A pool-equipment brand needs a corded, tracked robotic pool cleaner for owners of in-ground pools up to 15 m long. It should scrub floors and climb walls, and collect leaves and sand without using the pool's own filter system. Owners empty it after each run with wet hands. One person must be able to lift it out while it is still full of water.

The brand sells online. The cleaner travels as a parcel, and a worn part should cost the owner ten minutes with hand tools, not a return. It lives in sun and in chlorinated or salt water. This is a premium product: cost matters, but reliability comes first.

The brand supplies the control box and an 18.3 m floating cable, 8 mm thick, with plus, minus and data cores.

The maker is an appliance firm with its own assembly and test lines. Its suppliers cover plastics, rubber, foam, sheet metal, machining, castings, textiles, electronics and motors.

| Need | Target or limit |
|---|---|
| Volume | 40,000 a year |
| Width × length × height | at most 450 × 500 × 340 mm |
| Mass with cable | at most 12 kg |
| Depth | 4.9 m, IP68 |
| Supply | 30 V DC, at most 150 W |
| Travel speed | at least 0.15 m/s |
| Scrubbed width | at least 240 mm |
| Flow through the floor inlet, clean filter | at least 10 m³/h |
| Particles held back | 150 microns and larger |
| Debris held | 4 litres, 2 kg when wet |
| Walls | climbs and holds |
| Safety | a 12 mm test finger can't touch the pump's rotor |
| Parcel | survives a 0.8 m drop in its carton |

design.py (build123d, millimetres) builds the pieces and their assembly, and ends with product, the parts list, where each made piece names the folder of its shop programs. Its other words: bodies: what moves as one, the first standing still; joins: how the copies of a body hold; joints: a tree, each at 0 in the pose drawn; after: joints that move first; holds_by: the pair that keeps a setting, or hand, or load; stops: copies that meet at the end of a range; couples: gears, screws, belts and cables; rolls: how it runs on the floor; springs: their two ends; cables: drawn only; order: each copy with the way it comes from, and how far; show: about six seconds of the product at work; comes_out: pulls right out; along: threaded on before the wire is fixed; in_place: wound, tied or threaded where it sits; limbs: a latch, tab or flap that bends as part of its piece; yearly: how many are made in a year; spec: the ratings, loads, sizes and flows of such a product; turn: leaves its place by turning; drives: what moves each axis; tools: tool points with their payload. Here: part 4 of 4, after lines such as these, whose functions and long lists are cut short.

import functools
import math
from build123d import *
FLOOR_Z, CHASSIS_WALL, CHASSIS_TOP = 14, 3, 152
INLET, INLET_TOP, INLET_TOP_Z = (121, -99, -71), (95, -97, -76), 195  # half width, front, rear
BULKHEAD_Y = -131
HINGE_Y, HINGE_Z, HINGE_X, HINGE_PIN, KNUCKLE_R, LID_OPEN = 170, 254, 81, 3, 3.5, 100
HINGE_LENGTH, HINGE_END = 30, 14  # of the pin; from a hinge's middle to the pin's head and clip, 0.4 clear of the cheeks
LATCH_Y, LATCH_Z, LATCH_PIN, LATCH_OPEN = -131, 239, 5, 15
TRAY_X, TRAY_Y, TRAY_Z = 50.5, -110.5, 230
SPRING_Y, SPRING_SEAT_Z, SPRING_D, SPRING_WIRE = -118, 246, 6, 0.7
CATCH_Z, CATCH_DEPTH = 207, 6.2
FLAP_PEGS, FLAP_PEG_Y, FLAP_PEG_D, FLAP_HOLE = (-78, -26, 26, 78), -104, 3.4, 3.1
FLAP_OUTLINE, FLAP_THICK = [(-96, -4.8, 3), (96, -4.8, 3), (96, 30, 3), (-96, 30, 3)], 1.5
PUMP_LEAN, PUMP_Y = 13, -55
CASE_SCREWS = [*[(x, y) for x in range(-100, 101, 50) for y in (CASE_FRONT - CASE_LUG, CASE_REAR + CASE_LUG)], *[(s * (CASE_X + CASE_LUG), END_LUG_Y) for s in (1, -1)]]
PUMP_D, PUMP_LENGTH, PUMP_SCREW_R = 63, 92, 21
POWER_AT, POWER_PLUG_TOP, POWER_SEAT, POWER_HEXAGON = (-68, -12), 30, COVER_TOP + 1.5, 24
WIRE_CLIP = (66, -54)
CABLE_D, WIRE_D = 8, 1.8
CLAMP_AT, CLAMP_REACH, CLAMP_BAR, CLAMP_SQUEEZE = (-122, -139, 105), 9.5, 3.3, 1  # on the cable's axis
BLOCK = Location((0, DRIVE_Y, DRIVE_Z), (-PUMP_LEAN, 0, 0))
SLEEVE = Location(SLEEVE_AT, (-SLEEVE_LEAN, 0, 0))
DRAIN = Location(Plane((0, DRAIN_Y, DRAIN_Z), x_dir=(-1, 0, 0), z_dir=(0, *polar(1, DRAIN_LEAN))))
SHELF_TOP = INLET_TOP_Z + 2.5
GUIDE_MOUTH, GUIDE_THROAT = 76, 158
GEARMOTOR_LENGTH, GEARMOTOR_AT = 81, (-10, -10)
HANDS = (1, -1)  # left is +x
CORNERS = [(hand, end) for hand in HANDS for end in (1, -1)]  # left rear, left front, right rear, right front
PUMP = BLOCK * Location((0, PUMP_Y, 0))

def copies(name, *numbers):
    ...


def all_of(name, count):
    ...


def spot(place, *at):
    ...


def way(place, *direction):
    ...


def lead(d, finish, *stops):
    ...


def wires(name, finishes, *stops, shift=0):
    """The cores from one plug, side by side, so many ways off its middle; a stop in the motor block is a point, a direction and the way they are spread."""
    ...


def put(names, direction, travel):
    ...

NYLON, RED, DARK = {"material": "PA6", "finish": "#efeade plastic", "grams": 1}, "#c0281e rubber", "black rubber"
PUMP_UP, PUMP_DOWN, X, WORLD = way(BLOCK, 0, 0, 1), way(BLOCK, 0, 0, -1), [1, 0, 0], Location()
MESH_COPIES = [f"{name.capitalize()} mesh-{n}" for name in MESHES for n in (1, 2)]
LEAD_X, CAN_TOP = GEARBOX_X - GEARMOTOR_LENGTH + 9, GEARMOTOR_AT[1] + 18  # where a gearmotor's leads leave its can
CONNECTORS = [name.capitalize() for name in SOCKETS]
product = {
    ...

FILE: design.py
    "spec": {
        "size": [406, 432, 305],
        "grams": 10000,
        "volts": 30, "watts": 150, "ip": 68,
        "flows": [{"of": "water", "bar": 0.05, "in": [0, sum(INLET[1:]) / 2, FLOOR_Z + 3], "out": spot(PUMP, 20, 0, GUIDE_THROAT - 5), "open": {"check flap": 60}, "bore": 16}],
        "loads": [{"on": "Front trim-1", "newtons": 250, "way": [0, 0, 1], "at": [0, -200, 165]}, {"in": "Motor case-1", "bar": 0.5}],  # lifted out with 16 litres of water still in it; 4.9 m deep
    },
    "springs": [{"copy": "Latch spring-1", "from": ["lid", [0, SPRING_Y, TRAY_Z]], "to": ["latch", [0, SPRING_Y, SPRING_SEAT_Z]]}],
    "limbs": [
        {"name": "check flap", "of": "Check flap-1", "box": [[-100, 4, -1], [100, 31, 3]], "at": [0, FLAP_PEG_Y + 4, SHELF_TOP + FLAP_THICK], "axis": X, "range": [0, 60]},
        {"name": "drain flap", "of": "Drain flap-1", "box": [[-65, -38, -1], [65, -4, 3]], "at": spot(DRAIN, 0, -4, FLAP_THICK), "axis": X, "range": [0, 22]},
    ],

    # One rail: 30 V DC, 5 A at most, from the control box (left out), whose button cuts it and which trips on a short. It comes by the three-core
    # floating cable (plus, minus, data) through sleeve, clamp and stop to the power plug, and on to J1, back-up fuse F1, 6.3 A, and surge diode D3.
    # U1 makes 3.3 V, 0.1 A, for controller U2, motion sensor U3 and comparator U6. Data is one wire that swings 30 V (Q2, D4), far above the 1.4 V lost in the minus core.
    # Left gearmotor: bridge U4 with shunt R5, J3, 0.7 A, held to 2.06 A. Right gearmotor: bridge U5 with shunt R6, J3, the same. U2 reads each shunt;
    # after half a second over 1.5 A it backs that track off, and after three tries it stops and reports the jam.
    # Pump motor: transistor Q1 with shunt R1, J2, 3 A, 4.5 A peak. U6 adds the three shunts' currents and ends the pump's pulse at 4.7 A in all:
    # the tracks get their peak first, the pump gets what is left, and its start or jam can't pull the rail down.
    # The gearmotors' leads end in one plug and lie in loops, held in forks, long enough to be plugged with the cover lifted off.
    "cables": [
        lead(CABLE_D, "black rubber",  # 18.3 m long, with a swivel; drawn from the sleeve on
             (SLEEVE, (0, 0, 45), (0, 0, -1)), (SLEEVE, (0, 0, 12), (0, 0, -1)), (WORLD, (-132.5, -189.5, 114), (0.33, 0.62, -0.71)), (WORLD, (-123.5, -165, 105), (0.1, 1, 0)),
             (Location(CLAMP_AT), (0, -6, 0), (0, 1, 0)), (Location(CLAMP_AT), (0, 20, 0), (0, 1, 0)),
             (WORLD, (-121, -75, 120), (0, 1, 0.5)), (WORLD, (-112, -20, 148), (0, 1, 0.5)), (WORLD, (-113, 54, 186), (-0.05, 1, 0.45)), (WORLD, (-102, 112, 203), (0.85, 0.55, 0)),
             (BLOCK, (*POWER_AT, POWER_SEAT + POWER_PLUG_TOP), (0, 0, -1))),
        *wires("supply", (RED, DARK, "#e2c21c rubber"), ((42, -2, 14), (-1, 0, 0), (0, 1, 0)), ((12, -2, 26), (-1, 0, 0), (0, 0.7, 0)), ((-52, -10, 28), (-1, -0.15, 0), (0, 0.5, 0)), ((*POWER_AT, POWER_SEAT - 11), (0, 0, 1), (0, 0.5, 0))),
        *wires("drive", (RED, DARK), ((58, -21, 13), (1, -0.5, 0), (0.2, 0.6, 0)), ((70, -38, 12), (0, -1, -0.2), (0.6, 0, 0)), ((72, -74, -12), (0, 0, -1), (0.6, 0, 0)), ((*WIRE_CLIP, -36), (0, 1, 0), (0.48, 0, 0)),
               ((58, -39, -12), (-0.2, 0, 1), (0.6, 0, 0)), ((42, -24, 14), (-0.6, 0.8, 0.2), (0.5, 0.4, 0)), ((LEAD_X, GEARMOTOR_AT[0] - 1.5, CAN_TOP - 0.3), (0, 0, -1), (0, 1, 0)), shift=1),
        *wires("drive", (RED, DARK), ((42, -31, 13), (-1, 0.1, 0.3), (0, 1, 0)), ((14, -18, 21), (-1, 0.2, 0), (0, 0.7, 0)), ((-36, -24, 20), (-1, -0.4, 0), (-0.2, 0.6, 0)), ((-68, -62, -4), (-0.1, -0.2, -1), (-0.6, 0, 0)),
               ((-WIRE_CLIP[0], WIRE_CLIP[1], -34), (0, 1, 0), (-0.48, 0, 0)), ((-62, -40, -8), (0.3, 0.3, 1), (-0.6, 0, 0)), ((-44, -18, 15), (0.8, 0.6, 0), (-0.4, 0.5, 0)),
               ((-LEAD_X, GEARMOTOR_AT[0], CAN_TOP - 0.1), (0, 0, -1), (0, 1, 0)), shift=-1),
        *wires("motor", (RED, DARK), ((50, PUMP_Y, -14), (0, 0, -1), (0, 1, 0)), ((PUMP_D / 2 - 0.06, PUMP_Y, -32), (-1, 0, 0), (0, 1, 0))),
    ],
    "order": [
        {"put": ["Chassis-1"]},
        put(["Track cover-1"], X, 60), put(["Track cover-2"], (-1, 0, 0), 60),
        put(copies("Track cover screw", 1, 2), (-1, 0, 0), 52), put(copies("Track cover screw", 3, 4), X, 52),
        put(["Cable sleeve-1"], X, 30), put(all_of("Sleeve washer", 2), X, 20), put(all_of("Sleeve screw", 2), X, 25),
        put(copies("Pinion bush", 1, 2), X, 60), put(copies("Pinion bush", 3, 4), (-1, 0, 0), 60),
        {"group": "board", "steps": [{"put": ["Control board-1"]}, put([f"{kind} socket-1" for kind in CONNECTORS], PUMP_DOWN, 10)]},
        {"group": "cover", "steps": [
            {"put": ["Motor cover-1"]},
            put(["Pump motor-1", "Pump armature-1"], PUMP_DOWN, 80),
            put(copies("Sealing screw", 7, 8, 9, 10), PUMP_UP, 25),
            put(["Shaft seal-5"], PUMP_UP, 50), put(["Shaft seal-6"], PUMP_UP, 50),
            put(["Socket gasket-1"], PUMP_UP, 20), put(["Power socket-1"], PUMP_UP, 25), put(["Socket nut-1"], PUMP_DOWN, 25),
            put(["@board"], PUMP_DOWN, 90), put(all_of("Board screw", 4), PUMP_DOWN, 20), put(["Supply plug-1", "Motor plug-1"], PUMP_DOWN, 20),
            put(["Drive plug-1"], PUMP_DOWN, 20),  # last, with the cover held beside the case, in which the gearmotors already sit
        ]},
        {"group": "motor block", "steps": [
            {"put": ["Motor case-1"]},
            *[step for n, hand in enumerate(HANDS, 1) for step in (
                {"put": [f"Gearmotor-{n}", f"Gearmotor shaft-{n}"], "path": [[-36 * hand, 0, 0], way(BLOCK, 0, 0, 80)]},
                put(copies("Sealing screw", 3 * n - 2, 3 * n - 1, 3 * n), (hand, 0, 0), 40),
                put([f"Shaft seal-{2 * n - 1}"], (hand, 0, 0), 40), put([f"Shaft seal-{2 * n}"], (hand, 0, 0), 40), put([f"Pinion bush-{4 + n}"], (hand, 0, 0), 20))],
            put(["Desiccant-1"], PUMP_UP, 80), put(["Case seal-1"], PUMP_UP, 10),
            put(["@cover"], PUMP_UP, 80), put(all_of("Case screw", len(CASE_SCREWS)), PUMP_UP, 40),
            put(["Impeller-1"], PUMP_UP, 25), put(["Impeller washer-1"], PUMP_UP, 10), put(["Impeller screw-1"], PUMP_UP, 15),
            put(["Flow guide-1"], PUMP_UP, 60), put(all_of("Guide screw", 3), PUMP_UP, 15),
        ]},
        put(["@motor block"], (0, 0, 1), 180), put(copies("Block screw", 3, 4), PUMP_DOWN, 45),
        *[step for n, hand in enumerate(HANDS, 1) for step in (
            put([f"Block screw-{n}"], (hand, 0, 0), 55),
            put([f"Drive pinion-{n}"], (hand, 0, 0), 70), put([f"Toothed washer-{n}"], (hand, 0, 0), 55), put([f"Pinion screw-{n}"], (hand, 0, 0), 65))],
        *[step for n, end in enumerate((1, -1), 1) for step in (
            *[{"group": f"brush {k}", "steps": [{"put": [f"Brush core-{k}"]}, {"put": [f"Brush sleeve-{k}"], "in_place": "wound"}]} for k in (n, n + 2)],
            {"group": f"roller {n}", "steps": [{"put": [f"Brush support-{n}"]}, put([f"@brush {n}"], X, 25), put([f"@brush {n + 2}"], (-1, 0, 0), 25)]},
            {"put": [f"@roller {n}"], "path": [[0, 0, -10], [0, 66 * end, -88]]}, put([f"Support screw-{n}"], (0, 0, -1), 20))],
        *[step for n, (hand, _) in enumerate(CORNERS, 1) for step in (
            put([f"Brush pinion-{n}"], (hand, 0, 0), 85), put([f"Wheel-{n}"], (hand, 0, 0), 60), put([f"Wheel bearing-{n}"], (hand, 0, 0), 60),
            put([f"Wheel screw-{n}"], (hand, 0, 0), 57), put([f"Hub cap-{n}"], (hand, 0, 0), 25))],
        {"put": all_of("Track", 2), "in_place": "wound"},  # stretched over the wheels' flanges
        put(["Power plug-1"], PUMP_UP, 25), put(["Cable stop-1"], (0, 0, 1), 60),  # the lead is laid into its notch, and pressed into the sleeve's slit
        put(["Cable clamp-1"], (0, 0, 1), 60), put(all_of("Clamp screw", 2), (0, 0, 1), 50),
        put(all_of("Float", 2), (0, 0, 1), 50),
        put(["Bumper-1"], (0, 0, 1), 100), put(all_of("Bumper screw", 2), (0, 0, 1), 40),
        {"group": "shell", "steps": [
            {"put": ["Body-1"]},
            put(["Front trim-1"], (0, -1, 0), 70), put([*all_of("Lower trim screw", 2), *all_of("Upper trim screw", 2)], (0, 1, 0), 50),
            put(["Drain flap-1"], (0, 1, 0), 30), put(["Rear grille-1"], (0, 1, 0), 30),
        ]},
        put(["@shell"], (0, 0, 1), 190), put(all_of("Body screw", 4), (0, 0, -1), 150),
        {"group": "filter", "steps": [
            {"put": MESH_COPIES}, put(["Canister frame-1"], (0, 0, -1), 210),
            put(["Check flap-1"], (0, 0, 1), 60), put(["Canister top-1"], (0, 0, 1), 60),
        ]},
        put(["@filter"], (0, 0, 1), 230),
        {"group": "lid", "steps": [
            {"put": ["Lid-1"]},
            put(["Latch spring-1"], (0, 0, 1), 45), put(["Latch-1"], (0, 0, 1), 70), put(["Latch cap-1"], (0, 0, 1), 50), put(all_of("Cap screw", 2), (0, 0, -1), 30),
        ]},
        {"put": ["@lid"], "turn": {"at": [0, BULKHEAD_Y - 3, CATCH_Z + 4], "axis": X, "angle": 5.5}, "path": [[0, -6, 0], [0, 0, 70]]},
        *[step for n, hand in enumerate(HANDS, 1) for step in (
            {"put": [f"Hinge pin-{n}"], "path": [[-hand * (HINGE_LENGTH + 0.5), 0, 0], [0, 0, -3], [0, 20, 0]]}, {"put": [f"Pin clip-{n}"], "path": [[2.5 * hand, 0, 0], [0, 20, 0]]})],
    ],
    "show": [
        {"move": {"impeller": 2160, "roll": 440, "check flap": 50}, "seconds": 2.2, "steady": True},
        {"move": {"impeller": 3240, "roll": 220}, "seconds": 1.1, "steady": True},
        {"move": {"check flap": 0, "latch": LATCH_OPEN}, "seconds": 0.4},
        {"move": {"lid": LID_OPEN}, "seconds": 1.2},
        {"move": {"canister": 230}, "seconds": 1.2},
    ],
}
